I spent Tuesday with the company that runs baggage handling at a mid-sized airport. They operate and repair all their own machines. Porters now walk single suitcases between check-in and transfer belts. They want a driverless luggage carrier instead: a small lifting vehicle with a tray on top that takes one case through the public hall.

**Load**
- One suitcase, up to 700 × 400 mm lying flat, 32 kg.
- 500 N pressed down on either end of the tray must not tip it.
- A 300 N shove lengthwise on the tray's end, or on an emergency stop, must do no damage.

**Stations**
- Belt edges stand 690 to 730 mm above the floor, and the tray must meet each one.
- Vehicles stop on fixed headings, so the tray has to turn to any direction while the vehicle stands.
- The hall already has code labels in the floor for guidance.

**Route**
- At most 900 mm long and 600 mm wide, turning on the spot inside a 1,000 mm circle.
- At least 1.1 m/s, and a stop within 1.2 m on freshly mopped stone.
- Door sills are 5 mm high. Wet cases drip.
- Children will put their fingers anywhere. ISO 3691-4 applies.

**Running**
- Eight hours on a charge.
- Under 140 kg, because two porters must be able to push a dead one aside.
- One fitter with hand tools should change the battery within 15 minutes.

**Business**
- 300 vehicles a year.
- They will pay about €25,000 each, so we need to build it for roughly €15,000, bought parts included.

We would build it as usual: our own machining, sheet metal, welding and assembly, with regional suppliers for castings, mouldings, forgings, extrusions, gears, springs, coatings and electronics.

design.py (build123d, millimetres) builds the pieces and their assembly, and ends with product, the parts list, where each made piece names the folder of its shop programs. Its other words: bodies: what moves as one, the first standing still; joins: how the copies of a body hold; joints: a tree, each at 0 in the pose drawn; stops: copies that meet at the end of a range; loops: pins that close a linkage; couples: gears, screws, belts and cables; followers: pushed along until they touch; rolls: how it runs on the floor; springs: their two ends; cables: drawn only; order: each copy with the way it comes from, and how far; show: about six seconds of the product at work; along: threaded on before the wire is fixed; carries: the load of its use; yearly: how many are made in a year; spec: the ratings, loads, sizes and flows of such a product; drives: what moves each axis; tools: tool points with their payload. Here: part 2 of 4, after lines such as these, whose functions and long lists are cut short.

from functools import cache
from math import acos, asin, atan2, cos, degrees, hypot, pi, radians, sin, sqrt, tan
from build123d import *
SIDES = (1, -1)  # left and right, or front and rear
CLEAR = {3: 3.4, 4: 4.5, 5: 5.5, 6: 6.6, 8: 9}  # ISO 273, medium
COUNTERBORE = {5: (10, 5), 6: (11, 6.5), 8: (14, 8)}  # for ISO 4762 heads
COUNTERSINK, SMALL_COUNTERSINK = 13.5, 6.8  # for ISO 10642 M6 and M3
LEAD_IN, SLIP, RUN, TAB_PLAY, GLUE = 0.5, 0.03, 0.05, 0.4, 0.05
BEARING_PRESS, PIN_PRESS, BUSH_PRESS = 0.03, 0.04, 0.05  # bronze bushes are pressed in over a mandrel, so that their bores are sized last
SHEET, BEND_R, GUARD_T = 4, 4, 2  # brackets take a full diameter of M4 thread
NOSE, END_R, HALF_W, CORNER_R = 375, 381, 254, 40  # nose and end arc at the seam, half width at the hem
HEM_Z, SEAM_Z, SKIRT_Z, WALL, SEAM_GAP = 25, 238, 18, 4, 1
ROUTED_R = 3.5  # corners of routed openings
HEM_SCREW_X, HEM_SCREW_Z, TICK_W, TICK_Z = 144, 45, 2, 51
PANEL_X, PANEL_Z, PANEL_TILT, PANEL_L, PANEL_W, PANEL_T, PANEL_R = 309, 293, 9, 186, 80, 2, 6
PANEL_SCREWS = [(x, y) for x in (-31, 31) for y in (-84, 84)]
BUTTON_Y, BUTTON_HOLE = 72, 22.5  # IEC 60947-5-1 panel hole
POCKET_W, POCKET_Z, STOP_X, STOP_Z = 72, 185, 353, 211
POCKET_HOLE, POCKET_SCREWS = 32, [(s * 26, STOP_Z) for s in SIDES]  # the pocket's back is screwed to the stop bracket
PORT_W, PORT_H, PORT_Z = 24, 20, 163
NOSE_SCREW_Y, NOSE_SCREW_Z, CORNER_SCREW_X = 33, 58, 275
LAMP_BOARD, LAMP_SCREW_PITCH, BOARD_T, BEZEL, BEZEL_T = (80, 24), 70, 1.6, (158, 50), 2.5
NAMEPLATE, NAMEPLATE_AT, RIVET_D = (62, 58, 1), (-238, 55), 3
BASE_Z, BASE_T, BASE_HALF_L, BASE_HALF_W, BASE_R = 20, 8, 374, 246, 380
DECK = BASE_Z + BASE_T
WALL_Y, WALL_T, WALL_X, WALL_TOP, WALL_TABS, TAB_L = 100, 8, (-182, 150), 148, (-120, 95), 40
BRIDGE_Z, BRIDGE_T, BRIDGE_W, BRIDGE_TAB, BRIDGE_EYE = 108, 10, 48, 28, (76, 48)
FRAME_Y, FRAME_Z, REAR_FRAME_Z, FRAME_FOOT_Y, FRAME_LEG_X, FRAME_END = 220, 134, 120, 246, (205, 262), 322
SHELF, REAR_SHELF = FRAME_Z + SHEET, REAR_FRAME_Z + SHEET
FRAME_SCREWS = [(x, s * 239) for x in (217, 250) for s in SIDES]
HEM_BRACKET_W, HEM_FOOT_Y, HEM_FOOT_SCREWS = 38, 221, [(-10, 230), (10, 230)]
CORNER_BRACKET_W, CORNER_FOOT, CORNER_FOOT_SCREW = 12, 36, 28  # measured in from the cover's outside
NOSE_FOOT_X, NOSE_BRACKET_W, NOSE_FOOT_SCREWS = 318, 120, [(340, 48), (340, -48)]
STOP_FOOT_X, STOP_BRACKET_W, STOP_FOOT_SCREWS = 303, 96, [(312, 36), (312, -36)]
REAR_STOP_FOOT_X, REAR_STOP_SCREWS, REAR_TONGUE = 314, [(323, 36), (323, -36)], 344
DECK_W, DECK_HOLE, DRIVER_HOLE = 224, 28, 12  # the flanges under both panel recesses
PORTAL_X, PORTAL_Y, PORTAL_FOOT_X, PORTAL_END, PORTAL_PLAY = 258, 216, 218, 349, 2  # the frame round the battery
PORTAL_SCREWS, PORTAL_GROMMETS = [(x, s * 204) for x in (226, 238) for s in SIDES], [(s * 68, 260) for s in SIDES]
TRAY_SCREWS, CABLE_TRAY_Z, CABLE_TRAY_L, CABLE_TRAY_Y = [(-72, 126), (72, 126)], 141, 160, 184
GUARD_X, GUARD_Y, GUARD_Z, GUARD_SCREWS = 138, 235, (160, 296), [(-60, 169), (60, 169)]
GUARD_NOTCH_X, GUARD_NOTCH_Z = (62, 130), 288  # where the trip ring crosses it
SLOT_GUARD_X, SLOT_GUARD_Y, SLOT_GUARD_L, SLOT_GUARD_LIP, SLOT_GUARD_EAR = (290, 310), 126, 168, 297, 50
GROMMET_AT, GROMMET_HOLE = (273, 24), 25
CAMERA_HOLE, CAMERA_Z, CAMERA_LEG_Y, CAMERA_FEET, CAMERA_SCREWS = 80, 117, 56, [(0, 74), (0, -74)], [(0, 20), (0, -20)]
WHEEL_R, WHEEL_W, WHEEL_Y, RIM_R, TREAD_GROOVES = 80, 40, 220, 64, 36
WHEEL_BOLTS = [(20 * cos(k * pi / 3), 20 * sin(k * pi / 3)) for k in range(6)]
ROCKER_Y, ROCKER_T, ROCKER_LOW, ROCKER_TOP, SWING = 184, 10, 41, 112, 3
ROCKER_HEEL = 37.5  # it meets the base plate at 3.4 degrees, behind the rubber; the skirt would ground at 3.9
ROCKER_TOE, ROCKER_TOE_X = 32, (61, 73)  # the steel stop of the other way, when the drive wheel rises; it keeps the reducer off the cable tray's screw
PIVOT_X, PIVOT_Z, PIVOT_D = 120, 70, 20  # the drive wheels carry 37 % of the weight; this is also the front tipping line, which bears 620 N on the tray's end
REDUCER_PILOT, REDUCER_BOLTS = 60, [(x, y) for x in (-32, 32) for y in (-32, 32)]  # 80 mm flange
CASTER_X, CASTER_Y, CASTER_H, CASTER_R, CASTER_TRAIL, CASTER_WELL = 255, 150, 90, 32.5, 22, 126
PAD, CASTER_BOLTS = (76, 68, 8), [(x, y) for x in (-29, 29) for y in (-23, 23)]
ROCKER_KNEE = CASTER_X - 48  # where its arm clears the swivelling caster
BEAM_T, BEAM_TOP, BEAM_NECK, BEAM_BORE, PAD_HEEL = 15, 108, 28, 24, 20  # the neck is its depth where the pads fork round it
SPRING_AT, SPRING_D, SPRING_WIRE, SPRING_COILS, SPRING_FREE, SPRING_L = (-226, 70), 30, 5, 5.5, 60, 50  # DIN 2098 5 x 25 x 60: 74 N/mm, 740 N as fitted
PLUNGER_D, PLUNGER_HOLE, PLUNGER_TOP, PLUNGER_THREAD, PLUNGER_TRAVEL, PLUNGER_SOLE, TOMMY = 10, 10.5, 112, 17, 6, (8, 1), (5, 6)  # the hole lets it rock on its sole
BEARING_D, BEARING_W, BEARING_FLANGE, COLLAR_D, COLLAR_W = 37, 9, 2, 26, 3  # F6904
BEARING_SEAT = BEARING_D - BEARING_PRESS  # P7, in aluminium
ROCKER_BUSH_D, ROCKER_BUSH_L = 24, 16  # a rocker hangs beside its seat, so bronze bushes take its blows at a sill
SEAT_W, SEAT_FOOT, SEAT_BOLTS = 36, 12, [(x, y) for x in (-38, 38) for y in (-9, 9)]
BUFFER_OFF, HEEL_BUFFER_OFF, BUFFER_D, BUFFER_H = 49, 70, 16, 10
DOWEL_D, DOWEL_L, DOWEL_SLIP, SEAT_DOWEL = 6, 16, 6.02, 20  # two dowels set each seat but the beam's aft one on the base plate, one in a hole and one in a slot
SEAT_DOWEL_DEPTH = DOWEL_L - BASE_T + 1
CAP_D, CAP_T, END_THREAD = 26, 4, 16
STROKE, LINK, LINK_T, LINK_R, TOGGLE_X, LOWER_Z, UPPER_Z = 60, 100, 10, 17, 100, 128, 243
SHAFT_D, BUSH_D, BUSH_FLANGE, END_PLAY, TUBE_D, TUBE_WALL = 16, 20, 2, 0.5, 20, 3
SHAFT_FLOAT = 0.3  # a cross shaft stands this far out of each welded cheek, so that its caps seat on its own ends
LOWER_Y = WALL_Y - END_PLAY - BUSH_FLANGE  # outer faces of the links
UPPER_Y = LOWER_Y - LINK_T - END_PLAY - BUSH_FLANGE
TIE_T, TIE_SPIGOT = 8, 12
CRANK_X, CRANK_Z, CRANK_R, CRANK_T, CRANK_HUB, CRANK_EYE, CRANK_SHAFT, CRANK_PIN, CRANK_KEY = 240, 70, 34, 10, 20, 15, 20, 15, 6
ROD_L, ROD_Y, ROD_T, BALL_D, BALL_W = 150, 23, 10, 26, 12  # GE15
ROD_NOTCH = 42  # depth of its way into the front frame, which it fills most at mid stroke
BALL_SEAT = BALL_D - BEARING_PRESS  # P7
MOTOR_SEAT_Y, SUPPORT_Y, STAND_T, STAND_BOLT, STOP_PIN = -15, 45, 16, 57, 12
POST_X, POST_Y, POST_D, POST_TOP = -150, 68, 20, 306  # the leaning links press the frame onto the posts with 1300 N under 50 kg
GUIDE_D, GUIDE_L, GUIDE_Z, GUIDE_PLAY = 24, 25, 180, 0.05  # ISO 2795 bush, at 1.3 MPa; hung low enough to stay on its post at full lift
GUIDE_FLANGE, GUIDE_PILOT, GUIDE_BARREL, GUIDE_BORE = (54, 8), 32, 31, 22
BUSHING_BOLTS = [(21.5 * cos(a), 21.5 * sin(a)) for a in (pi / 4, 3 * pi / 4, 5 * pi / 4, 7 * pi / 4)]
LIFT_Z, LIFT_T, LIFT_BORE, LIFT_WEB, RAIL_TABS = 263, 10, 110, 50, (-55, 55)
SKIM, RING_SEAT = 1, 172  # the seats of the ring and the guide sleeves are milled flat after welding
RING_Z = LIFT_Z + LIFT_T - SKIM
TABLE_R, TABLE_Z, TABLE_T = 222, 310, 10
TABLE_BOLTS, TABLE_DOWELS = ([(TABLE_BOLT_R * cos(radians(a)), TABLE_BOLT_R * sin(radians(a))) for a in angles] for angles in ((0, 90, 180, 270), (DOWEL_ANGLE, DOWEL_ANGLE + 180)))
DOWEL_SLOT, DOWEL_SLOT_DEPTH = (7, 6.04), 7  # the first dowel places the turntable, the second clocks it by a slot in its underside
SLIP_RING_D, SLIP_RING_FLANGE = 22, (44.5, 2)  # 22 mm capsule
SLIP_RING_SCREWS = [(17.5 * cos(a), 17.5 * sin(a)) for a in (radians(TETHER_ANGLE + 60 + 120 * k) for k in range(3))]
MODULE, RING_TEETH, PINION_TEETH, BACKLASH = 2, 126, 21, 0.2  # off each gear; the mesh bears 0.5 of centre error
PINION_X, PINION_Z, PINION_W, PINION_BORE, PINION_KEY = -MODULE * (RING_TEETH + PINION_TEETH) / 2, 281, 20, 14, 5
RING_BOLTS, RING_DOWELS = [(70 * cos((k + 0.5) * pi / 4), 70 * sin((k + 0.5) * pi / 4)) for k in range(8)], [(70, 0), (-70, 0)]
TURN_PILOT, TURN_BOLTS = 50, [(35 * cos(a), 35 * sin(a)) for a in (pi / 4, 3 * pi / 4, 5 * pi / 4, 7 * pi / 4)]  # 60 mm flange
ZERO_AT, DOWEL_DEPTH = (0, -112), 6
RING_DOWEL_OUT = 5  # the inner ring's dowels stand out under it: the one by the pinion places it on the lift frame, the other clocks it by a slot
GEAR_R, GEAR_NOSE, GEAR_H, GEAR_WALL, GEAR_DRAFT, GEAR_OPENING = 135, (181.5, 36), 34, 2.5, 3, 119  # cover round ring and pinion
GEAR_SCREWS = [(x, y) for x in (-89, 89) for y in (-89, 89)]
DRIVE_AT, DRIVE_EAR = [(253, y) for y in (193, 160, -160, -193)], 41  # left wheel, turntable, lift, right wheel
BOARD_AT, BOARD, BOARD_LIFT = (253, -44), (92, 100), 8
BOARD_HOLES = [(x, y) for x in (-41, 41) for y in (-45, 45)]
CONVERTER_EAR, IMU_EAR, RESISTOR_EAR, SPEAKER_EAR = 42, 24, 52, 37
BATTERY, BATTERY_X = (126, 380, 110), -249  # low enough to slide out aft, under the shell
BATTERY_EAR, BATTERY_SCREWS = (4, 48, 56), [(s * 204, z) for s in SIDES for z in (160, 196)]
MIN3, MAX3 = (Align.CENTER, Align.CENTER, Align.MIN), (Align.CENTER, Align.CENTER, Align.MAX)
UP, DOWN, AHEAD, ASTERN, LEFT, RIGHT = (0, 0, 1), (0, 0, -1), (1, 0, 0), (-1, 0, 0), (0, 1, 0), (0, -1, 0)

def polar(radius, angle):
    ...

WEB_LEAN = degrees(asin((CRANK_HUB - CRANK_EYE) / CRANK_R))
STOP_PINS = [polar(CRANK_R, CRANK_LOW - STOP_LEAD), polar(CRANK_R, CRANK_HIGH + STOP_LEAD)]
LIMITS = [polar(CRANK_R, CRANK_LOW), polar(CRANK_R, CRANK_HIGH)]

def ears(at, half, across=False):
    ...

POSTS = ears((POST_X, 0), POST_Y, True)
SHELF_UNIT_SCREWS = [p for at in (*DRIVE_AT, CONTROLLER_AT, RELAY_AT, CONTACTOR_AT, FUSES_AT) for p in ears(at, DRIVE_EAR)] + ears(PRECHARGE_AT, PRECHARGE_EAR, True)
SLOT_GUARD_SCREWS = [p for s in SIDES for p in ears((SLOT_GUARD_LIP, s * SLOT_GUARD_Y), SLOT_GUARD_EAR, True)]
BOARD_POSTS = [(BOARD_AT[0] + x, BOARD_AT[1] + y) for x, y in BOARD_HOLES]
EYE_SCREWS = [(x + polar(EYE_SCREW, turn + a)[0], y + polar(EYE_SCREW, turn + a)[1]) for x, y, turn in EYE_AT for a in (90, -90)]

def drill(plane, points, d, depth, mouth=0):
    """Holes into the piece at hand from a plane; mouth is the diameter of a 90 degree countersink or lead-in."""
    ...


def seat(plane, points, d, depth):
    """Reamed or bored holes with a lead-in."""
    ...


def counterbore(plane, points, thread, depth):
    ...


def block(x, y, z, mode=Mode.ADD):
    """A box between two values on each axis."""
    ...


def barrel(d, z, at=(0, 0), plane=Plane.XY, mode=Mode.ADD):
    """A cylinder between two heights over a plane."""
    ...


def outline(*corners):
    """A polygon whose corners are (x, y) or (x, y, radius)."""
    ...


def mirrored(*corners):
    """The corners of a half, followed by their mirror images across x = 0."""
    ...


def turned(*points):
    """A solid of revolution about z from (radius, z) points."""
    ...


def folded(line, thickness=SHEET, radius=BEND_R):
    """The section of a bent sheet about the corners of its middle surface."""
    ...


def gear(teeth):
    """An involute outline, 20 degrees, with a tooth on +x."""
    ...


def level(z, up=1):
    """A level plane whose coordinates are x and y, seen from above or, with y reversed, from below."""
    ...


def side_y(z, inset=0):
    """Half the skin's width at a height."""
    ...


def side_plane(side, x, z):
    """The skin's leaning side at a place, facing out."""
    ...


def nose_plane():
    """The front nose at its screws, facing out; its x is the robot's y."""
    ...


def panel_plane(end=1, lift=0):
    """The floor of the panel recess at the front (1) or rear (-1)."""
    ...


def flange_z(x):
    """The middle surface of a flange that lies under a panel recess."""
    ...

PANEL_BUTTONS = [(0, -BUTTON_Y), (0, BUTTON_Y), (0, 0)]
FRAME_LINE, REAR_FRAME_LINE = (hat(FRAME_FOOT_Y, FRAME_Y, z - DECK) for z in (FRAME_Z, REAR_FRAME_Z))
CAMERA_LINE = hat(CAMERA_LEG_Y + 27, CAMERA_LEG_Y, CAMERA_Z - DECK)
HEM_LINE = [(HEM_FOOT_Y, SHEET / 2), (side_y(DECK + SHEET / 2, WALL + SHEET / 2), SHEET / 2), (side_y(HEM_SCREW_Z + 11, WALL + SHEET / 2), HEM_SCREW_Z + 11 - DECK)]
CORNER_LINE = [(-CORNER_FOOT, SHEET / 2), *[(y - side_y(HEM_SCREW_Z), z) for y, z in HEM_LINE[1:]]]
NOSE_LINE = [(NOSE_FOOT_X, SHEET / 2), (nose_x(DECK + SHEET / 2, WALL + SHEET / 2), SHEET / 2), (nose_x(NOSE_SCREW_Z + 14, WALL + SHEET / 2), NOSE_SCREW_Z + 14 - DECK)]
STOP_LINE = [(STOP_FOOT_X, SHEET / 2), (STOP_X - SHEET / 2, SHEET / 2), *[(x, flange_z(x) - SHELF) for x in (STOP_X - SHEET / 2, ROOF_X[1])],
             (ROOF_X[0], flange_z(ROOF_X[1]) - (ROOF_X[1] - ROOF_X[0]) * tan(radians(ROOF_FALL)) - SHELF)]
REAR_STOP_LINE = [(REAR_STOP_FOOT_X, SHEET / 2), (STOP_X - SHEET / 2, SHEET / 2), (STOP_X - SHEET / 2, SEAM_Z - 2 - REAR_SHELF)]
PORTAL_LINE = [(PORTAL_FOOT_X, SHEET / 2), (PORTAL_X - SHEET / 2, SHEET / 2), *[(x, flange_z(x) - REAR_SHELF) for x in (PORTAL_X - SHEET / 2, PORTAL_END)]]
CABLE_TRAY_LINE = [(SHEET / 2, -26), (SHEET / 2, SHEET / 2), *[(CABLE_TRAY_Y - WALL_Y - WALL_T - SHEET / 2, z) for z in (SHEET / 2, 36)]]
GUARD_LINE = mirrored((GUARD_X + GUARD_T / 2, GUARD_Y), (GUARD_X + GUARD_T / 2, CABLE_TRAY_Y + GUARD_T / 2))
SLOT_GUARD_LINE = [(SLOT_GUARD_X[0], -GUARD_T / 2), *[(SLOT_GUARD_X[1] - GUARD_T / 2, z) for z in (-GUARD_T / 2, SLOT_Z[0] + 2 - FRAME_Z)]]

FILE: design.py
def equipment_frame(line, height, stop_screws, tongue=()):
    """A table over the casters, with its underside at a height; it stands on z = 0."""
    shape, edge = folded(line), FRAME_Y - BEND_R - 4
    half = [(FRAME_LEG_X[0] - 4, edge, 4), (FRAME_LEG_X[0] + 1, edge), (300, edge, 8), (FRAME_END, 172, 8), *tongue]
    plan = outline(*[(x, s * y, *r) for s in SIDES for x, y, *r in half[::s]])
    with BuildPart(mode=Mode.PRIVATE) as frame:
        with BuildSketch(Plane.YZ.offset(FRAME_LEG_X[0])):
            add(shape)
        extrude(amount=FRAME_LEG_X[1] - FRAME_LEG_X[0])
        extrude(level(height - DECK) * plan, amount=SHEET, dir=UP)
        drill(level(SHEET), FRAME_SCREWS, CLEAR[5], SHEET)
        drill(level(height + SHEET - DECK), stop_screws, 4, SHEET)
    return frame.part


def make_front_frame():
    blank, top = equipment_frame(FRAME_LINE, FRAME_Z, STOP_FOOT_SCREWS), level(SHELF - DECK)
    with BuildPart() as frame:
        add(blank)
        with BuildSketch(top):
            with Locations((FRAME_LEG_X[0], ROD_Y)):
                RectangleRounded(2 * ROD_NOTCH, ROD_T + 12, 5)  # way of the push rod
        extrude(amount=-SHEET, mode=Mode.SUBTRACT)
        drill(top, [GROMMET_AT], GROMMET_HOLE, SHEET)
        drill(top, SHELF_UNIT_SCREWS + SLOT_GUARD_SCREWS, 4, SHEET)
        drill(top, BOARD_POSTS, 3, SHEET)
    return frame.part


def make_rear_frame():
    """Drawn facing ahead, and turned round on the robot; the battery slides over it, so nothing stands proud there."""
    tongue = [(FRAME_END, STOP_BRACKET_W / 2 + 24, 8), (REAR_TONGUE, STOP_BRACKET_W / 2, 8)]
    blank, top = equipment_frame(REAR_FRAME_LINE, REAR_FRAME_Z, REAR_STOP_SCREWS, tongue), level(REAR_SHELF - DECK)
    with BuildPart() as frame:
        add(blank)
        drill(top, PORTAL_SCREWS, 4, SHEET)
        drill(top, [(-x, -y) for x, y in EYE_SCREWS], CLEAR[3], SHEET, SMALL_COUNTERSINK)
    return frame.part


def flange_plane(foot):
    """The face that a panel recess lies on, for a bracket that stands on z = 0 at the height foot."""
    return Plane(Pos(0, 0, -foot) * panel_plane(1, -WALL).location)


def make_battery_frame():
    """A portal that the battery slides into and is screwed to; its flange carries the rear of the deck. Drawn facing ahead."""
    shape, flange = folded(PORTAL_LINE), flange_plane(REAR_SHELF)
    half, head, top = BATTERY[1] / 2 + PORTAL_PLAY, BATTERY[2] + PORTAL_PLAY, flange_z(PORTAL_END) - REAR_SHELF
    front = outline(*mirrored((PORTAL_Y, 0), (PORTAL_Y, head + 14, 10), (DECK_W / 2 + 24, head + 14, 10), (DECK_W / 2, top - 8, 6), (DECK_W / 2, top + 30)))
    opening = outline(*mirrored((half, -1), (half, head, 2)))
    with BuildPart() as frame:
        with BuildSketch(Plane.XZ):
            add(shape)
        extrude(amount=PORTAL_Y, both=True)
        extrude(Plane.YZ * front, amount=NOSE, dir=AHEAD, mode=Mode.INTERSECT)
        extrude(Plane.YZ * opening, amount=NOSE, dir=AHEAD, mode=Mode.SUBTRACT)
        drill(level(SHEET), PORTAL_SCREWS, CLEAR[4], SHEET)
        drill(Plane.YZ.offset(PORTAL_X), [(y, z - REAR_SHELF) for y, z in BATTERY_SCREWS], 4, SHEET)
        drill(Plane.YZ.offset(PORTAL_X), [(y, z - REAR_SHELF) for y, z in PORTAL_GROMMETS], GROMMET_HOLE, SHEET)
        drill(flange, PANEL_SCREWS, 3, SHEET)
        drill(flange, [(0, 0)], DECK_HOLE, SHEET)
        drill(flange, [(x + 1 - PANEL_X, y) for x, y in REAR_STOP_SCREWS], DRIVER_HOLE, SHEET)
    return frame.part


def make_camera_bracket():
    shape = folded(CAMERA_LINE)
    with BuildPart() as bracket:
        with BuildSketch(Plane.YZ):
            add(shape)
        extrude(amount=20, both=True)
        drill(level(SHEET), CAMERA_FEET, CLEAR[5], SHEET)
        drill(level(CAMERA_Z - DECK + SHEET), CAMERA_SCREWS, CLEAR[4], SHEET)
    return bracket.part


def make_hem_bracket():
    shape = folded(HEM_LINE)
    with BuildPart() as bracket:
        with BuildSketch(Plane.YZ):
            add(shape)
        extrude(amount=HEM_BRACKET_W / 2, both=True)
        drill(level(SHEET), HEM_FOOT_SCREWS, CLEAR[5], SHEET)
        drill(Pos(0, 0, -DECK) * side_plane(1, 0, HEM_SCREW_Z).location, [(0, 0)], 4, WALL + SHEET + 1)
    return bracket.part


def make_corner_bracket():
    """Holds a corner of an end cover, whose outside lies at y = 0."""
    shape = folded(CORNER_LINE)
    with BuildPart() as bracket:
        with BuildSketch(Plane.YZ):
            add(shape)
        extrude(amount=CORNER_BRACKET_W / 2, both=True)
        drill(level(SHEET), [(0, -CORNER_FOOT_SCREW)], CLEAR[4], SHEET)
        drill(Pos(0, -side_y(HEM_SCREW_Z), -DECK) * side_plane(1, 0, HEM_SCREW_Z).location, [(0, 0)], 4, WALL + SHEET + 1)
    return bracket.part


def make_nose_bracket():
    shape = folded(NOSE_LINE)
    with BuildPart() as bracket:
        with BuildSketch(Plane.XZ):
            add(shape)
        extrude(amount=NOSE_BRACKET_W / 2, both=True)
        drill(level(SHEET), NOSE_FOOT_SCREWS, CLEAR[5], SHEET)
        drill(Pos(0, 0, -DECK) * nose_plane().location, ears((0, 0), NOSE_SCREW_Y), 4, WALL + SHEET + 1)
    return bracket.part


def make_stop_bracket():
    """Carries the front stop button and socket, the top of the cover and the front of the deck; its tail is a roof that sheds the throat's drips aft of the electrics."""
    shape, flange, top = folded(STOP_LINE), flange_plane(SHELF), flange_z(STOP_X) - SHELF
    front = outline(*mirrored((STOP_BRACKET_W / 2, 0), (STOP_BRACKET_W / 2, SEAM_Z - SHELF, 10), (DECK_W / 2, top - 16, 6), (DECK_W / 2, top + 30)))
    with BuildPart() as bracket:
        with BuildSketch(Plane.XZ):
            add(shape)
        extrude(amount=DECK_W / 2, both=True)
        extrude(Plane.YZ * front, amount=NOSE, dir=AHEAD, mode=Mode.INTERSECT)
        drill(level(SHEET), STOP_FOOT_SCREWS, CLEAR[4], SHEET)
        drill(Plane.YZ.offset(STOP_X), [(0, STOP_Z - SHELF), (0, PORT_Z - SHELF)], BUTTON_HOLE, SHEET)
        drill(Plane.YZ.offset(STOP_X), [(y, z - SHELF) for y, z in POCKET_SCREWS], 4, SHEET)
        drill(flange, PANEL_SCREWS, 3, SHEET)
        drill(flange, PANEL_BUTTONS, DECK_HOLE, SHEET)
        drill(flange, [(x + 1 - PANEL_X, y) for x, y in STOP_FOOT_SCREWS], DRIVER_HOLE, SHEET)
    return bracket.part


def make_rear_stop_bracket():
    """Carries the rear stop button and socket and the top of the cover, and comes off for the battery. Drawn facing ahead."""
    shape = folded(REAR_STOP_LINE)
    with BuildPart() as bracket:
        with BuildSketch(Plane.XZ):
            add(shape)
        extrude(amount=STOP_BRACKET_W / 2, both=True)
        drill(level(SHEET), REAR_STOP_SCREWS, CLEAR[4], SHEET)
        drill(Plane.YZ.offset(STOP_X), [(0, STOP_Z - REAR_SHELF), (0, PORT_Z - REAR_SHELF)], BUTTON_HOLE, SHEET)
        drill(Plane.YZ.offset(STOP_X), [(y, z - REAR_SHELF) for y, z in POCKET_SCREWS], 4, SHEET)
    return bracket.part


def make_cable_tray():
    """Its flange y = 0 lies on a chassis wall and the other carries a window guard; the harness is tied through the slots."""
    shape = folded(CABLE_TRAY_LINE)
    with BuildPart() as tray:
        with BuildSketch(Plane.YZ):
            add(shape)
        extrude(amount=CABLE_TRAY_L / 2, both=True)
        drill(Plane.XZ, [(x, z - CABLE_TRAY_Z) for x, z in TRAY_SCREWS], CLEAR[4], SHEET)
        drill(Plane.XZ, [(x, z - CABLE_TRAY_Z) for x, z in GUARD_SCREWS], 4, CABLE_TRAY_Y)
        with BuildSketch():
            with Locations((0, 38)), GridLocations(50, 40, 3, 2):
                SlotOverall(12, 4)
        extrude(amount=SHEET, mode=Mode.SUBTRACT)
    return tray.part


def make_window_guard():
    """Stands behind a wheel, and keeps a hand in the side window from the links and the electrics."""
    shape = folded(GUARD_LINE, GUARD_T, GUARD_T)
    with BuildPart() as guard:
        with BuildSketch(level(GUARD_Z[0])):
            add(shape)
        extrude(amount=GUARD_Z[1] - GUARD_Z[0])
        with BuildSketch(Plane.XZ), Locations(*ears((0, GUARD_Z[1]), sum(GUARD_NOTCH_X) / 2)):
            RectangleRounded(GUARD_NOTCH_X[1] - GUARD_NOTCH_X[0], 2 * (GUARD_Z[1] - GUARD_NOTCH_Z), GUARD_T)
        extrude(amount=-GUARD_Y, mode=Mode.SUBTRACT)
        drill(Plane.XZ.offset(-CABLE_TRAY_Y), GUARD_SCREWS, CLEAR[4], GUARD_T)
    return guard.part


def make_slot_guard():
    """Hangs under the front frame, at z = 0, between the scanner slot and the crank; one each side of the scanner."""
    shape, holes = folded(SLOT_GUARD_LINE, GUARD_T, GUARD_T), ears((SLOT_GUARD_LIP, 0), SLOT_GUARD_EAR, True)
    with BuildPart() as guard:
        with BuildSketch(Plane.XZ):
            add(shape)
        extrude(amount=SLOT_GUARD_L / 2, both=True)
        with BuildSketch():  # the lip is cut back from the tips of the shelf's screws, and leaves two ears
            Rectangle(2 * SLOT_GUARD_LIP, SLOT_GUARD_L)
            with Locations(*holes):
                Rectangle(20, 16, mode=Mode.SUBTRACT)
        extrude(amount=-GUARD_T, mode=Mode.SUBTRACT)
        drill(level(0), holes, CLEAR[4], GUARD_T)
    return guard.part


# ---------------------------------------------------------------- suspension

def make_rocker():
    """Drawn flat about its pivot; y is up."""
    low, top, axle, end = ROCKER_LOW - PIVOT_Z, ROCKER_TOP - PIVOT_Z, (-PIVOT_X, WHEEL_R - PIVOT_Z), CASTER_X + PAD[0] / 2 - PIVOT_X
    arm, heel, toe, reach = CASTER_H - 4 - PIVOT_Z, ROCKER_HEEL - PIVOT_Z, ROCKER_TOE - PIVOT_Z, HEEL_BUFFER_OFF + BUFFER_D / 2
    land = DECK + BUFFER_H + reach * tan(radians(SWING)) - PIVOT_Z  # over the rear buffer
    bend, (toe_back, toe_front) = ROCKER_KNEE - PIVOT_X, ROCKER_TOE_X
    shape = outline((axle[0] - 42, heel, 6), (axle[0] + 20, heel, 10), (-reach - 6, land, 10), (toe_back, low, 3), (toe_back, toe, 3), (toe_front, toe, 5),
                    (bend, arm, 12), (end, arm, 3), (end, top - 6, 6), (bend - 18, top, 40), (-20, top - 12, 60), (axle[0] + 50, 2 * axle[1] - low, 20), (axle[0] - 42, 2 * axle[1] - low, 6))
    with BuildPart() as rocker:
        with BuildSketch():
            add(shape)
        extrude(amount=ROCKER_T / 2, both=True)
        for side in SIDES:
            seat(level(side * ROCKER_T / 2, side), [(0, 0)], PIVOT_D, ROCKER_T / 2)
            seat(level(side * ROCKER_T / 2, side), [(axle[0], side * axle[1])], REDUCER_PILOT, ROCKER_T / 2)
        drill(level(ROCKER_T / 2), [(axle[0] + x, axle[1] + y) for x, y in REDUCER_BOLTS], 6, ROCKER_T)
    return rocker.part


def make_caster_beam():
    """Drawn flat about its pivot; y is up."""
    low, pad, top = ROCKER_LOW - PIVOT_Z, CASTER_H + PAD[2] - PIVOT_Z, BEAM_TOP - PIVOT_Z
    neck, end = CASTER_Y - PAD[1] / 2, CASTER_Y + PAD[1] / 2 - 6
    shape = outline(*mirrored((BUFFER_OFF + 14, low, 6), (neck, top - BEAM_NECK, 6), (neck, pad), (end, pad), (end, top, 3)))
    with BuildPart() as beam:
        with BuildSketch():
            add(shape)
        extrude(amount=BEAM_T / 2, both=True)
        seat(level(BEAM_T / 2), [(0, 0)], BEAM_BORE, BEAM_T)
    return beam.part


def make_beam_pad():
    """The left one, about its caster. It lies under the beam's end and forks round its neck; the longer prong takes a spring."""
    half, edge, slot = PAD[0] / 2, PAD[1] / 2, (BEAM_T + TAB_PLAY) / 2
    eye, rim = (SPRING_AT[0] + CASTER_X, SPRING_AT[1] - CASTER_Y), SPRING_D / 2
    shape = outline((half, edge, 4), (-half, edge, 4), (-half, -edge, 10), (-slot - 10, -edge - PAD_HEEL, 4), (-slot, -edge - PAD_HEEL), (-slot, -edge), (slot, -edge),
                    (slot, eye[1] - rim), (eye[0] + rim, eye[1] - rim, 10), (eye[0] + rim, eye[1] + rim, 20), (half, -edge, 20))
    with BuildPart() as pad:
        with BuildSketch():
            add(shape)
        extrude(amount=PAD[2] / 2, both=True)
        drill(level(PAD[2] / 2), CASTER_BOLTS, CLEAR[6], PAD[2])
        drill(level(PAD[2] / 2), [eye], PLUNGER_HOLE, PAD[2])
    return pad.part


PLUNGER_FOOT, PLUNGER_GUIDE = CASTER_H - SPRING_L - DECK, (SPRING_D - 2 * SPRING_WIRE - 1, CASTER_H - PLUNGER_TRAVEL - DECK)

def make_plunger():
    """Stands on the base plate, at z = 0, and carries a spring. Its nut holds the preload against the pad, so that it lifts off as the beam rises;
    it is held by a tommy bar while the nut is set on a level floor, until the sole just touches."""
    foot, guide, stem, shoulder, top = SPRING_D / 2, PLUNGER_GUIDE[0] / 2, PLUNGER_D / 2, PLUNGER_GUIDE[1], PLUNGER_TOP - DECK
    blank = turned((0, 0), (PLUNGER_SOLE[0] / 2, 0), (foot, PLUNGER_SOLE[1]), (foot, PLUNGER_FOOT), (guide, PLUNGER_FOOT), (guide, shoulder - LEAD_IN), (guide - LEAD_IN, shoulder),
                   (stem, shoulder), (stem, top - 1), (stem - 1, top), (0, top))
    with BuildPart() as plunger:
        add(blank)
        drill(Plane.YZ.offset(foot), [(0, TOMMY[1])], TOMMY[0], SPRING_D)
    return plunger.part


def make_beam_spring():
    with BuildPart() as spring:
        barrel(SPRING_D, (0, SPRING_L))
        drill(level(SPRING_L), [(0, 0)], SPRING_D - 2 * SPRING_WIRE, SPRING_L)
    return spring.part


def make_caster_pad():
    with BuildPart() as pad:
        with BuildSketch():
            RectangleRounded(*PAD[:2], 4)
        extrude(amount=PAD[2])
        drill(level(PAD[2]), CASTER_BOLTS, CLEAR[6], PAD[2])
    return pad.part


def pillow(half, top, foot, radius, thickness):
    """A seat's blank about its bore, with a dowel hole and a dowel slot in its sole; y is up."""
    floor = DECK - PIVOT_Z
    sole = Plane.XZ.offset(-floor)
    shape = outline(*mirrored((foot, floor), (foot, floor + SEAT_FOOT), (half, floor + SEAT_FOOT, 5.5), (half, top, radius)))
    with BuildPart(mode=Mode.PRIVATE) as blank:
        extrude(shape, amount=thickness / 2, both=True)
        seat(sole, [(SEAT_DOWEL, 0)], DOWEL_SLIP, SEAT_DOWEL_DEPTH)
        with BuildSketch(sole), Locations((-SEAT_DOWEL, 0)):
            SlotOverall(*DOWEL_SLOT)
        extrude(amount=-SEAT_DOWEL_DEPTH, mode=Mode.SUBTRACT)
        chamfer(blank.edges(Select.LAST).group_by(Axis.Y)[0], LEAD_IN)
    return blank.part


SEAT_TOP = Plane((0, DECK + SEAT_FOOT - PIVOT_Z, 0), x_dir=AHEAD, z_dir=LEFT)


def pivot_block(bore):
    """A seat of the suspension, bored through."""
    blank = pillow(27, 27, 47, 20, SEAT_W)
    with BuildPart() as housing:
        add(blank)
        for side in SIDES:
            seat(level(side * SEAT_W / 2, side), [(0, 0)], bore, SEAT_W / 2)
        drill(SEAT_TOP, SEAT_BOLTS, CLEAR[6], SEAT_FOOT)
    return housing.part


def make_pivot_seat():
    """Holds two ball bearings of the beam's pin."""
    return pivot_block(BEARING_SEAT)


def make_rocker_seat():
    """Holds the two bushes of a rocker's pin."""
    return pivot_block(ROCKER_BUSH_D)


def shaft(*steps, threads=SIDES):
    """A turned shaft from z = 0 through (diameter, length) steps, with lead-ins and M6 holes in its ends."""
    points, z = [(0, 0)], 0
    for k, (d, length) in enumerate(steps):
        first, last = k == 0 or steps[k - 1][0] < d, k == len(steps) - 1 or steps[k + 1][0] < d
        ease = lambda end: LEAD_IN if end else 0.3
        points += [(d / 2 - ease(k == 0), z), (d / 2, z + ease(k == 0))] if first else [(d / 2, z)]
        z += length
        points += [(d / 2, z - ease(k == len(steps) - 1)), (d / 2 - ease(k == len(steps) - 1), z)] if last else [(d / 2, z)]
    blank = turned(*points, (0, z))
    with BuildPart() as body:
        add(blank)
        for end in threads:
            drill(level(z * (end > 0), end), [(0, 0)], 6, END_THREAD)
    return body.part


PIVOT_JOURNAL = SEAT_W + 2 * BEARING_FLANGE
PIVOT_PIN = [(PIVOT_D - RUN, PIVOT_JOURNAL + SHAFT_FLOAT), (COLLAR_D, COLLAR_W), (PIVOT_D - SLIP, ROCKER_T - 0.5)]
BEAM_JOURNAL = (PIVOT_D, PIVOT_JOURNAL - 0.5)
BEAM_PIN = [BEAM_JOURNAL, (COLLAR_D, COLLAR_W), (BEAM_BORE + PIN_PRESS, BEAM_T + COLLAR_W), BEAM_JOURNAL]
SLEEVE = (PIVOT_D + 0.2, 25, PIVOT_JOURNAL - 2 * BEARING_W)


def make_pivot_pin():
    """Its collar and its inner cap run against the flanges of the bushes; the cap seats on the pin's own end."""
    return shaft(*PIVOT_PIN)


def make_beam_pin():
    """Pressed through the beam up to its collar; a seat on each side takes the wrench of a caster at a sill."""
    return shaft(*BEAM_PIN)


def make_pivot_sleeve():
    """Spaces the inner rings, so that the end screw doesn't load the balls."""
    with BuildPart() as sleeve:
        barrel(SLEEVE[1], (0, SLEEVE[2]))
        drill(level(SLEEVE[2]), [(0, 0)], SLEEVE[0], SLEEVE[2])
    return sleeve.part


def make_end_cap():
    with BuildPart() as cap:
        barrel(CAP_D, (0, CAP_T))
        chamfer(cap.edges().group_by(Axis.Z)[-1], LEAD_IN)
        drill(level(CAP_T), [(0, 0)], CLEAR[6], CAP_T, COUNTERSINK)
    return cap.part


# ---------------------------------------------------------------- lift

def make_link():
    """Drawn about its middle."""
    with BuildPart() as link:
        with BuildSketch():
            SlotCenterToCenter(LINK, 2 * LINK_R)
            Circle((TUBE_D + TAB_PLAY) / 2, mode=Mode.SUBTRACT)
        extrude(amount=-LINK_T)
        seat(level(0), ears((0, 0), LINK / 2), BUSH_D, LINK_T)
    return link.part


def yoke_tube(half):
    with BuildPart() as tube:
        with BuildSketch():
            Circle(TUBE_D / 2)
            Circle(TUBE_D / 2 - TUBE_WALL, mode=Mode.SUBTRACT)
        extrude(amount=half - 2, both=True)
    return tube.part


def make_lower_tube():
    return yoke_tube(LOWER_Y)


def make_upper_tube():
    return yoke_tube(UPPER_Y)


LOWER_SHAFT = [(SHAFT_D - RUN, 2 * (WALL_Y + WALL_T + SHAFT_FLOAT))]
UPPER_SHAFT = [(SHAFT_D - RUN, 2 * (LOWER_Y + SHAFT_FLOAT))]
KNEE_SHAFT = [(TIE_SPIGOT - SLIP, TIE_T - 0.5), (SHAFT_D - RUN, 2 * WALL_Y), (TIE_SPIGOT - SLIP, TIE_T - 0.5)]
CRANK_PIN_STEPS = [(CRANK_PIN - SLIP, 2 * CRANK_T + BALL_W - 0.4)]
GUIDE_POST = [(SHAFT_D - SLIP, BASE_T - 0.5), (POST_D - SLIP, POST_TOP - DECK)]
STOP_PIN_STEPS = [(STOP_PIN + PIN_PRESS, 30)]


def make_lower_shaft():
    return shaft(*LOWER_SHAFT)


def make_upper_shaft():
    return shaft(*UPPER_SHAFT)


def make_knee_shaft():
    return shaft(*KNEE_SHAFT)


def make_crank_pin():
    return shaft(*CRANK_PIN_STEPS)


def make_guide_post():
    return shaft(*GUIDE_POST, threads=[])


def make_stop_pin():
    return shaft(*STOP_PIN_STEPS, threads=[])


GUIDE_DROP, GUIDE_PILOT_L = RING_Z - GUIDE_Z, LIFT_T


def make_guide_sleeve():
    """Hangs through the lift frame from its flange at z = 0, centred by its pilot, and holds a guide bush at its foot."""
    flange, pilot, body, bore, bush = GUIDE_FLANGE[0] / 2, (GUIDE_PILOT - SLIP) / 2, GUIDE_BARREL / 2, GUIDE_BORE / 2, GUIDE_D / 2
    foot, step = -GUIDE_DROP, -GUIDE_PILOT_L
    blank = turned((bush + LEAD_IN, foot), (body - LEAD_IN, foot), (body, foot + LEAD_IN), (body, step - 1), (pilot, step), (pilot, 0), (flange, 0), (flange, GUIDE_FLANGE[1]),
                   (bore, GUIDE_FLANGE[1]), (bore, foot + GUIDE_L), (bush, foot + GUIDE_L), (bush, foot + LEAD_IN))
    with BuildPart() as sleeve:
        add(blank)
        drill(level(GUIDE_FLANGE[1]), BUSHING_BOLTS, CLEAR[5], GUIDE_FLANGE[1])
    return sleeve.part


def make_tie_rod():
    with BuildPart() as rod:
        with BuildSketch():
            SlotCenterToCenter(2 * TOGGLE_X, CAP_D + 2)
        extrude(amount=TIE_T)
        seat(level(TIE_T), ears((0, 0), TOGGLE_X), TIE_SPIGOT, TIE_T)
    return rod.part


def make_push_rod():
    """From the crank pin along +x to the knee."""
    with BuildPart() as rod:
        with BuildSketch() as shape:
            Circle(BALL_D / 2 + 7.5)
            with Locations((ROD_L, 0)):
                Circle(LINK_R)
            Rectangle(ROD_L, 20, align=(Align.MIN, Align.CENTER))
            fillet([v for v in shape.vertices() if abs(abs(v.Y) - 10) < 0.01], 20)
        extrude(amount=ROD_T / 2, both=True)
        seat(level(ROD_T / 2), [(0, 0)], BALL_SEAT, ROD_T)
        seat(level(ROD_T / 2), [(ROD_L, 0)], BUSH_D, ROD_T)
    return rod.part


CRANK_KEYWAY = CRANK_SHAFT / 2 + 2.8  # DIN 6885


def make_crank_web():
    """The crank pin lies on -x, the keyway and its set screw on +x."""
    hub, eye = polar(CRANK_HUB, 90 + WEB_LEAN), polar(CRANK_EYE, 90 + WEB_LEAN)
    with BuildPart() as web:
        with BuildSketch():
            with BuildLine():
                ThreePointArc(hub, (CRANK_HUB, 0), (hub[0], -hub[1]))
                Line((hub[0], -hub[1]), (eye[0] - CRANK_R, -eye[1]))
                ThreePointArc((eye[0] - CRANK_R, -eye[1]), (-CRANK_R - CRANK_EYE, 0), (eye[0] - CRANK_R, eye[1]))
                Line((eye[0] - CRANK_R, eye[1]), hub)
            make_face()
        extrude(amount=CRANK_T / 2, both=True)
        seat(level(CRANK_T / 2), [(0, 0)], CRANK_SHAFT, CRANK_T)
        seat(level(CRANK_T / 2), [(-CRANK_R, 0)], CRANK_PIN, CRANK_T)
        block((0, CRANK_KEYWAY), (-CRANK_KEY / 2, CRANK_KEY / 2), (-CRANK_T, CRANK_T), Mode.SUBTRACT)
        drill(Plane.YZ.offset(CRANK_HUB), [(0, 0)], 5, CRANK_HUB / 2)
    return web.part


def make_motor_seat():
    """The reducer lies on its face -z."""
    blank = pillow(44, 44, STAND_BOLT + 10, 8, STAND_T)
    with BuildPart() as housing:
        add(blank)
        seat(level(-STAND_T / 2, -1), [(0, 0)], REDUCER_PILOT, STAND_T)
        counterbore(level(STAND_T / 2), REDUCER_BOLTS, 6, STAND_T)
        drill(SEAT_TOP, ears((0, 0), STAND_BOLT), CLEAR[8], SEAT_FOOT)
    return housing.part


def make_support_seat():
    """The crank lies on its +z side."""
    blank, top = pillow(44, 44, STAND_BOLT + 10, 8, STAND_T), level(STAND_T / 2)
    with BuildPart() as housing:
        add(blank)
        seat(level(-STAND_T / 2, -1), [(0, 0)], BEARING_SEAT, STAND_T)
        drill(top, STOP_PINS, STOP_PIN, STAND_T)
        drill(top, LIMITS, 8, STAND_T)  # M8 x 1
        drill(SEAT_TOP, ears((0, 0), STAND_BOLT), CLEAR[8], SEAT_FOOT)
    return housing.part


BUSHING_SCREWS = [(POST_X + x, s * POST_Y + y) for s in SIDES for x, y in BUSHING_BOLTS]
TURN_SCREWS = [(PINION_X + x, y) for x, y in TURN_BOLTS]


def make_lift_frame():
    edge = LOWER_Y + 12
    shape = outline((-182, -96, 24), (-125, -edge, 30), (-30, -edge, 20), (0, ZERO_AT[1] - 22, 16), (30, -edge, 20), (124, -edge, 12), (124, edge, 12), (-125, edge, 30), (-182, 96, 24))
    with BuildPart() as frame:
        with BuildSketch():
            add(shape)
            Circle(LIFT_BORE / 2, mode=Mode.SUBTRACT)
            Rectangle(LIFT_BORE + 2, LIFT_WEB)  # a web across the bore carries the slip ring
            Circle(SLIP_RING_D / 2 + 0.5, mode=Mode.SUBTRACT)
            with Locations(*[(x, s * (LOWER_Y - LINK_T / 2)) for x in RAIL_TABS for s in SIDES]):
                Rectangle(BRIDGE_TAB + TAB_PLAY, LINK_T + TAB_PLAY, mode=Mode.SUBTRACT)
        extrude(amount=LIFT_T)
        top, skimmed = level(LIFT_T), level(LIFT_T - SKIM)
        drill(top, [(0, 0)], RING_SEAT, SKIM)
        drill(top, POSTS, GUIDE_FLANGE[0] + 2, SKIM)
        seat(skimmed, POSTS, GUIDE_PILOT, LIFT_T)
        seat(top, [(PINION_X, 0)], TURN_PILOT, LIFT_T)
        counterbore(top, TURN_SCREWS, 5, LIFT_T)  # the slewing ring passes over the heads
        drill(top, BUSHING_SCREWS, 5, LIFT_T)
        drill(top, RING_BOLTS + [ZERO_AT], 8, LIFT_T)  # the switch's is M8 x 1
        drill(top, GEAR_SCREWS + SLIP_RING_SCREWS, 4, LIFT_T)
        seat(skimmed, RING_DOWELS[1:], DOWEL_SLIP, DOWEL_DEPTH)  # blind, so that the dowels are shut in
        with BuildSketch(skimmed), Locations(RING_DOWELS[0]):
            SlotOverall(*DOWEL_SLOT)
        extrude(amount=-DOWEL_DEPTH, mode=Mode.SUBTRACT)
        chamfer(frame.edges(Select.LAST).group_by(Axis.Z)[-1], LEAD_IN)
    return frame.part


def make_lift_rail():
    """Drawn flat about the upper shafts' line; y is up."""
    top = LIFT_Z - UPPER_Z
    shape = outline(*mirrored((TOGGLE_X + 19, top), (TOGGLE_X + 19, -19, 16), (TOGGLE_X - 25, -19, 16), (TOGGLE_X - 50, -5, 30)))
    with BuildPart() as rail:
        with BuildSketch():
            add(shape)
            with Locations(*[(x, top) for x in RAIL_TABS]):
                Rectangle(BRIDGE_TAB, 2 * (LIFT_T - 1))
        extrude(amount=-LINK_T)
        seat(level(0), ears((0, 0), TOGGLE_X), SHAFT_D, LINK_T)
    return rail.part


PINION_KEYWAY = PINION_BORE / 2 + 2.3  # DIN 6885


def make_pinion():
    teeth = gear(PINION_TEETH)
    with BuildPart() as pinion:
        extrude(teeth, amount=PINION_W, dir=UP)
        seat(level(0, -1), [(0, 0)], PINION_BORE, PINION_W)
        block((0, PINION_KEYWAY), (-PINION_KEY / 2, PINION_KEY / 2), (0, PINION_W), Mode.SUBTRACT)
    return pinion.part


def gear_plan(radius, nose, half, corner, blend):
    """A circle round the ring with a nose round the pinion."""
    with BuildSketch(mode=Mode.PRIVATE) as plan:
        Circle(radius)
        RectangleRounded(nose, 2 * half, corner, align=(Align.MAX, Align.CENTER))
        fillet([v for v in plan.vertices() if abs(abs(v.Y) - half) < 0.01 and abs(hypot(v.X, v.Y) - radius) < 0.01], blend)
    return plan.sketch


def gear_tub(inset, depth):
    """The gear cover as one solid with its faces moved in by inset; its floor is z = 0 and its rim lies below."""
    outs = [(z, z * tan(radians(GEAR_DRAFT)) - inset) for z in (inset, depth)]
    plans = [level(-z) * gear_plan(GEAR_R + out, GEAR_NOSE[0] + out, GEAR_NOSE[1] + out, 7 + out, 10 - out) for z, out in outs]
    with BuildPart(mode=Mode.PRIVATE) as tub:
        loft(plans, ruled=True)
        fillet(tub.edges().group_by(Axis.Z)[-1], 4 - inset)
    return tub.part


def gear_opening():
    """What is routed out of its floor, for the inner ring, the zero switch and the reducer's screws."""
    return gear_plan(GEAR_OPENING, GEAR_NOSE[0] - 4.5, GEAR_NOSE[1] - 5, ROUTED_R, 8)


def make_gear_cover():
    """Drawn upside down; it shuts in the teeth, which rise above the deck with the lift."""
    outer, inner, opening = gear_tub(0, GEAR_H), gear_tub(GEAR_WALL, GEAR_H + 5), gear_opening()
    with BuildPart() as cover:
        add(outer)
        add(inner, mode=Mode.SUBTRACT)
        extrude(opening, amount=GEAR_WALL + 1, dir=DOWN, mode=Mode.SUBTRACT)
        drill(level(0), GEAR_SCREWS, CLEAR[4], GEAR_WALL + 1)
    return cover.part


def circuit_board(size, holes, d):
    with BuildPart() as board:
        with BuildSketch():
            RectangleRounded(*size, 2)
        extrude(amount=BOARD_T)
        drill(level(BOARD_T), holes, d, BOARD_T)
    return board.part


def make_io_board():
    return circuit_board(BOARD, BOARD_HOLES, 3.2)


def make_lamp_board():
    return circuit_board(LAMP_BOARD, ears((0, 0), LAMP_SCREW_PITCH / 2), 3.2)


# ---------------------------------------------------------------- bought: fasteners

def socket(size, z, depth):
    """A hexagon socket into the piece at hand."""
    extrude(level(z) * Face(Wire.make_polygon([(*polar(size / sqrt(3), 60 * k), 0) for k in range(6)])), amount=depth, dir=DOWN, mode=Mode.SUBTRACT)


def screw(kind, d, length):
    """ISO4762, ISO7380, its flanged kind ISO7380-2, or ISO10642; the shank points to -z."""
    tip = [(0, -length), (d / 2 - 0.12 * d, -length), (d / 2, 0.12 * d - length)]
    if kind == "ISO4762":
        r, height = {3: 2.75, 4: 3.5, 5: 4.25, 6: 5, 8: 6.5}[d], d
        head = [(d / 2, 0), (r, 0), (r, 0.9 * d), (0.9 * r, d)]
    elif kind == "ISO7380":
        r, height = 0.95 * d, 0.55 * d
        head = [(d / 2, 0), (r, 0), (r, 0.08 * d), (0.85 * r, 0.27 * d), (0.65 * r, 0.44 * d), (0.42 * r, height)]
    elif kind == "ISO7380-2":
        r, height = 1.175 * d, 0.55 * d
        head = [(d / 2, 0), (r, 0), (r, 0.2 * d), (0.73 * r, 0.2 * d), (0.55 * r, 0.44 * d), (0.34 * r, height)]
    else:
        r, height = 1.12 * d, 0
        head = [(d / 2, d / 2 - r), (r, 0)]
    blank = turned(*tip, *head, (0, height))
    with BuildPart() as body:
        add(blank)
        socket((0.8 if kind == "ISO4762" else 0.62) * d, height, 0.4 * d)
    return body.part


def make_tapping_screw():
    blank = turned((0, -9.5), (0.8, -9.5), (1.45, -8.3), (1.45, 0), (2.8, 0), (2.8, 1.1), (1.6, 2.4), (0, 2.4))
    with BuildPart() as body:
        add(blank)
        block((-1.4, 1.4), (-0.3, 0.3), (1.2, 3), Mode.SUBTRACT)
        block((-0.3, 0.3), (-1.4, 1.4), (1.2, 3), Mode.SUBTRACT)
    return body.part


def set_screw(length):
    blank = turned((0, -length), (1.9, -length), (2.5, 0.6 - length), (2.5, 0), (0, 0))
    with BuildPart() as body:
        add(blank)
        socket(2.5, 0, 3)
    return body.part


def nut(d, across, height, collar=0):
    """collar: the height of a nylon insert."""
    with BuildPart() as body:
        with BuildSketch():
            RegularPolygon(across / 2, 6, major_radius=False)
            Circle(d / 2, mode=Mode.SUBTRACT)
        extrude(amount=height)
        if collar:
            barrel(0.9 * across, (height, height + collar))
            barrel(d, (height, height + collar), mode=Mode.SUBTRACT)
    return body.part


def dowel(size, length):
    d = size + 0.012  # m6
    return turned((0, 0), (d / 2 - 0.6, 0), (d / 2, 0.6), (d / 2, length - 0.6), (d / 2 - 0.6, length), (0, length))


def key(width, length, play=SLIP):
    """DIN 6885 A, h9; along z, with its underside on x = 0."""
    with BuildPart() as body:
        with BuildSketch(Plane.YZ):
            SlotOverall(length - play, width - play, rotation=90)
        extrude(amount=width)
    return body.part


def make_rivet():
    """ISO 8746, a grooved pin with a round head; it ends flush with the cover's inside."""
    r, length = (RIVET_D + BUSH_PRESS) / 2, NAMEPLATE[2] + WALL
    return turned((0, -length), (r - 0.3, -length), (r, 0.5 - length), (r, 0), (2.6, 0), (2.6, 1.8, 1.7), (0, 1.8))


def make_board_spacer():
    with BuildPart() as spacer:
        with BuildSketch():
            RegularPolygon(2.75, 6, major_radius=False)
        extrude(amount=BOARD_LIFT)
        barrel(3, (-SHEET, 0))
        drill(level(BOARD_LIFT), [(0, 0)], 3, 6)
    return spacer.part


def flanged_bush(inside, outside, depth):
    """Its flange stands on z = 0."""
    bore, body, flange = inside / 2, (outside + BUSH_PRESS) / 2, outside / 2 + 2
    return turned((bore, -depth), (body - 0.4, -depth), (body, 0.4 - depth), (body, 0), (flange, 0), (flange, BUSH_FLANGE), (bore + 0.4, BUSH_FLANGE), (bore, BUSH_FLANGE - 0.4))


def make_bush():
    return flanged_bush(SHAFT_D, BUSH_D, LINK_T)


def make_rocker_bush():
    return flanged_bush(PIVOT_D, ROCKER_BUSH_D, ROCKER_BUSH_L - BUSH_FLANGE)


def race(r, z, ball=2):
    return [(r, z - ball), (r + ball, z), (r, z + ball)]


def make_bearing_inner():
    """F6904: the flanged face is z = 0."""
    return turned((PIVOT_D / 2, -BEARING_W), (13.3, -BEARING_W), *race(13.3, -BEARING_W / 2), (13.3, 0), (PIVOT_D / 2, 0))


def make_bearing_outer():
    r = BEARING_D / 2
    return turned((13.4, -BEARING_W), *race(13.4, -BEARING_W / 2), (13.4, 0), (r + 1.5, 0), (r + 1.5, -BEARING_FLANGE), (r, -BEARING_FLANGE), (r, 0.3 - BEARING_W), (r - 0.3, -BEARING_W))


def make_ball_inner():
    with BuildPart() as ring:
        Sphere(11)
        Box(30, 30, BALL_W, mode=Mode.INTERSECT)
        Cylinder(CRANK_PIN / 2, BALL_W, mode=Mode.SUBTRACT)
    return ring.part


def make_ball_outer():
    with BuildPart() as ring:
        Cylinder(BALL_D / 2, 9)
        Sphere(11.04, mode=Mode.SUBTRACT)
    return ring.part


def make_guide_bush():
    """Oil-filled bronze; short enough to follow its post's slope within the play. It stands on z = 0."""
    bore, body = (POST_D + GUIDE_PLAY) / 2, (GUIDE_D + BUSH_PRESS) / 2
    return turned((bore + LEAD_IN, 0), (body, 0), (body, GUIDE_L - 0.4), (body - 0.4, GUIDE_L), (bore, GUIDE_L), (bore, LEAD_IN))


def make_buffer():
    return turned((0, -BASE_T), (2.5, -BASE_T), (2.5, 0), (BUFFER_D / 2, 0), (BUFFER_D / 2, BUFFER_H), (0, BUFFER_H))


RING_H, RING_GRIP = TABLE_Z - RING_Z, 21


def make_ring_inner():
    """Slewing ring; it stands on z = 0."""
    blank = turned((57, 0), (84, 0), *race(84, RING_H / 2, 5), (84, RING_H - 6), (57, RING_H - 6))
    with BuildPart() as ring:
        add(blank)
        drill(level(RING_H), RING_BOLTS, CLEAR[8], RING_H)
        drill(level(RING_H), RING_BOLTS, COUNTERBORE[8][0], RING_H - RING_GRIP)
        drill(level(0, -1), RING_DOWELS, DOWEL_D, DOWEL_L - RING_DOWEL_OUT)
    return ring.part


def make_ring_outer():
    rim, low = MODULE * (RING_TEETH / 2 - 2), PINION_Z + 1 - RING_Z
    teeth, hollow = gear(RING_TEETH), turned((0, 0), (84.1, 0), *race(84.1, RING_H / 2, 5), (84.1, RING_H), (0, RING_H))
    with BuildPart() as ring:
        barrel(2 * rim, (6, RING_H))
        extrude(level(low) * teeth, amount=PINION_W - 2, dir=UP)
        add(hollow, mode=Mode.SUBTRACT)
        drill(level(RING_H), TABLE_BOLTS, 6, END_THREAD)
        drill(level(RING_H), TABLE_DOWELS, DOWEL_D, DOWEL_L - DOWEL_DEPTH)
        barrel(10, (6, 10), ZERO_AT, mode=Mode.SUBTRACT)  # the zero switch's mark
    return ring.part


# ---------------------------------------------------------------- bought: drives, wheels and casters

def servo(size, x, z, plugs):
    """A servo along -x from x[0]: stator to x[1], brake and encoder cap to x[2]; its axis lies at a height z."""
    with BuildPart(mode=Mode.PRIVATE) as motor:
        for (start, end), shrink in (((x[0], x[1]), 0), ((x[1], x[2]), 3)):
            with BuildSketch(Plane.YZ.offset(start)) as shape:
                with Locations((0, z)):
                    Rectangle(size - shrink, size - shrink)
                chamfer(shape.vertices(), size / 8)
            extrude(amount=end - start)
        for plug in plugs:
            block(*plug)
    return motor.part


def output_hollow(d, top):
    barrel(d + 0.1, (-26, top), mode=Mode.SUBTRACT)
    barrel(d + 4.1, (-20.05, -9.95), mode=Mode.SUBTRACT)


def output_journal(d, top):
    barrel(d, (-25, top))
    barrel(d + 4, (-20, -10))


def make_wheel_reducer():
    """Its flange lies on z = 0 and the motor is on -x. The case holds only the hypoid pair; the planetary stage lies in line with the motor."""
    with BuildPart() as case:
        with BuildSketch():
            RectangleRounded(78, 78, 6)
        extrude(amount=-10)
        barrel(66, (-68, -10))
        barrel(REDUCER_PILOT - SLIP, (0, 8))
        barrel(54, (-62, -15), (0, -38), Plane.YZ)
        block((-76, -62), (-30, 30), (-68, -8))
        output_hollow(50, 8)
        drill(level(0), REDUCER_BOLTS, CLEAR[6], 10)
    return case.part


def make_wheel_motor():
    return servo(60, (-76, -160, -186), -38, [((x - 8, x + 8), (-12, 12), (-10, 6)) for x in (-123, -147, -171)])  # sockets: power, brake, encoder


HUB_FACE = WHEEL_Y - WHEEL_W / 2 + 3 - ROCKER_Y


def make_wheel_output():
    with BuildPart() as output:
        output_journal(50, 8.5)
        barrel(54, (8.5, HUB_FACE))
        barrel(24 - SLIP, (HUB_FACE, HUB_FACE + 8))
        drill(level(HUB_FACE), WHEEL_BOLTS, 6, 12)
    return output.part


def make_wheel_hub():
    half = WHEEL_W / 2
    blank = turned((12, 3 - half), (29, 3 - half), (29, -half), (RIM_R, -half), (RIM_R, half), (RIM_R - 7, half), (RIM_R - 10, 13 - half, 5), (12, 13 - half))
    with BuildPart() as hub:
        add(blank)
        drill(level(13 - half), WHEEL_BOLTS, CLEAR[6], 10)
    return hub.part


def make_tyre():
    half = WHEEL_W / 2
    blank = turned((RIM_R, -half), (WHEEL_R, -half, 4), (WHEEL_R, half, 4), (RIM_R, half))
    with BuildPart() as tyre:
        add(blank)
        with PolarLocations(WHEEL_R, TREAD_GROOVES, 180 / TREAD_GROOVES):
            Box(5, 2.5, WHEEL_W, mode=Mode.SUBTRACT)
    return tyre.part


CASTER_PLATE = 4


def make_caster_plate():
    """The caster stands on z = 0, with its swivel on the z axis."""
    with BuildPart() as plate:
        with BuildSketch(level(CASTER_H)):
            RectangleRounded(PAD[0], PAD[1] - 6, 6)
        extrude(amount=-CASTER_PLATE)
        barrel(56, (76, CASTER_H - CASTER_PLATE))
        barrel(30.1, (76, 80), mode=Mode.SUBTRACT)
        barrel(40.1, (79.95, CASTER_H), mode=Mode.SUBTRACT)
        drill(level(CASTER_H), CASTER_BOLTS, CLEAR[6], CASTER_PLATE)
    return plate.part


def make_caster_fork():
    leg = outline((-19, 72), (-CASTER_TRAIL - 15, CASTER_R - 11, 9), (-CASTER_TRAIL + 11, CASTER_R - 11, 9), (19, 72))
    with BuildPart() as fork:
        with BuildSketch(level(70)):
            RectangleRounded(56, 52, 8)
        extrude(amount=5.95)
        barrel(30, (75, 80))
        barrel(40, (80, 88))
        for side in SIDES:
            extrude(Plane.XZ.offset(side * 23) * leg, amount=2, both=True)
            barrel(15, (side * 25, side * 29), (-CASTER_TRAIL, CASTER_R), Plane.XZ)
        barrel(10, (-25, 25), (-CASTER_TRAIL, CASTER_R), Plane.XZ)
    return fork.part


def make_caster_wheels():
    half = [(5.04, 20.8), (11, 20.8), (11, 17), (24, 17), (25, 20), (CASTER_R, 20, 4), (CASTER_R, 2, 4), (11, 2)]
    return turned(*half, *[(c[0], -c[1], *c[2:]) for c in reversed(half)])


def make_lift_reducer():
    """Its flange lies on z = 0, the motor is on -x, and -y is up. The case holds only the hypoid pair; the planetary stage lies in line with the motor."""
    with BuildPart() as case:
        with BuildSketch():
            RectangleRounded(80, 80, 5)
        extrude(amount=-70)
        barrel(REDUCER_PILOT - SLIP, (0, 4))
        barrel(60, (-72, -39), (0, -35), Plane.YZ)
        block((-84, -72), (-31, 31), (-66, -4))
        output_hollow(25, 4)
        drill(level(0), REDUCER_BOLTS, 6, 14)
    return case.part


def make_lift_motor():
    return servo(60, (-84, -180, -207), -35, [((x - 8, x + 8), (-44, -28), (-47, -23)) for x in (-103, -167, -195)])  # sockets: power, brake, encoder


WEB_Y = [ROD_Y - s * (BALL_W + CRANK_T) / 2 for s in SIDES]
CRANK_KEY_L, PINION_KEY_L = 32, 16


def make_lift_output():
    shoulder, end, slot = WEB_Y[0] - CRANK_T / 2 - MOTOR_SEAT_Y, SUPPORT_Y + STAND_T + BEARING_FLANGE - MOTOR_SEAT_Y, key(CRANK_KEY, CRANK_KEY_L, 0)
    with BuildPart() as output:
        output_journal(25, shoulder)
        barrel(CRANK_SHAFT - SLIP, (shoulder, end))
        chamfer(output.edges().group_by(Axis.Z)[-1], LEAD_IN)
        add(Pos(CRANK_SHAFT / 2 - 3.5, 0, ROD_Y - MOTOR_SEAT_Y) * slot, mode=Mode.SUBTRACT)
    return output.part


def make_turn_reducer():
    """It hangs from z = 0."""
    with BuildPart() as case:
        with BuildSketch():
            RectangleRounded(60, 60, 4)
        extrude(amount=-14)
        barrel(58, (-50, -14))
        block((-21, 21), (-21, 21), (-62, -50))
        barrel(TURN_PILOT - SLIP, (0, 4))
        output_hollow(17, 4)
        drill(level(0), TURN_BOLTS, 5, 12)
    return case.part


def make_turn_motor():
    return servo(40, (-62, -112, -171), 0, [((x - 6, x + 6), (-8, 8), (18, 30)) for x in (-83, -103, -123)])  # sockets: power, brake, encoder


def make_turn_output():
    shoulder, slot = PINION_Z - LIFT_Z, key(PINION_KEY, PINION_KEY_L, 0)
    with BuildPart() as output:
        output_journal(17, shoulder)
        barrel(PINION_BORE - SLIP, (shoulder, shoulder + PINION_W - 0.5))
        chamfer(output.edges().group_by(Axis.Z)[-1], LEAD_IN)
        add(Pos(PINION_BORE / 2 - 3, 0, shoulder + PINION_W / 2) * slot, mode=Mode.SUBTRACT)
        drill(level(shoulder + PINION_W - 0.5), [(0, 0)], 6, END_THREAD)
    return output.part


# ---------------------------------------------------------------- bought: electrics

def unit(size, ear, hole=CLEAR[4], terminals=0, fins=0, rows=1):
    """A cased unit that stands on a foot with a screw ear at each end of x; terminal blocks lie on its top."""
    length, width, height = size
    with BuildPart(mode=Mode.PRIVATE) as case:
        with BuildSketch():
            RectangleRounded(2 * ear + 11, min(width, 22), 2)
        extrude(amount=2)
        with BuildSketch():
            RectangleRounded(length, width, 2)
        extrude(amount=height)
        drill(level(2), ears((0, 0), ear), hole, 2)
        if terminals:
            with Locations((0, 0, height)), GridLocations(length / terminals, width / rows, terminals, rows):
                Box(length / terminals - 4, min(width / rows - 6, 16), 6, align=MIN3)
        if fins:
            with Locations((0, 0, 8)), GridLocations((length - 10) / fins, width, fins, 2):
                Box(3, 6, height - 16, align=MIN3, mode=Mode.SUBTRACT)
    return case.part


DRIVE, CONTROLLER, RELAY, CONTACTOR, FUSES = (70, 28, 96), (70, 42, 90), (70, 45, 84), (62, 34, 56), (66, 20, 36)
CONVERTER, IMU, RESISTOR, PRECHARGE, STRIP_SOCKET = (72, 56, 26), (36, 36, 16), (92, 26, 18), (48, 16, 36), (22, 16, 12)


def make_controller():
    case = unit(CONTROLLER, DRIVE_EAR, fins=8)
    with BuildPart() as controller:
        add(case)
        for x in (-26, 26):
            barrel(9, (CONTROLLER[2], CONTROLLER[2] + 44), (x, -12))  # antennas
        block((-30, 30), (2, 16), (CONTROLLER[2], CONTROLLER[2] + 6))
    return controller.part


def make_speaker():
    """It faces down."""
    cone = turned((0, 2), (24, 2), (27, 0), (29, 0), (29, 5), (16, 16), (16, 27), (0, 27))
    with BuildPart() as speaker:
        with BuildSketch():
            SlotOverall(2 * SPEAKER_EAR + 11, 16)
            Circle(28, mode=Mode.SUBTRACT)
        extrude(amount=2)
        add(cone)
        drill(level(2), ears((0, 0), SPEAKER_EAR), CLEAR[4], 2)
    return speaker.part
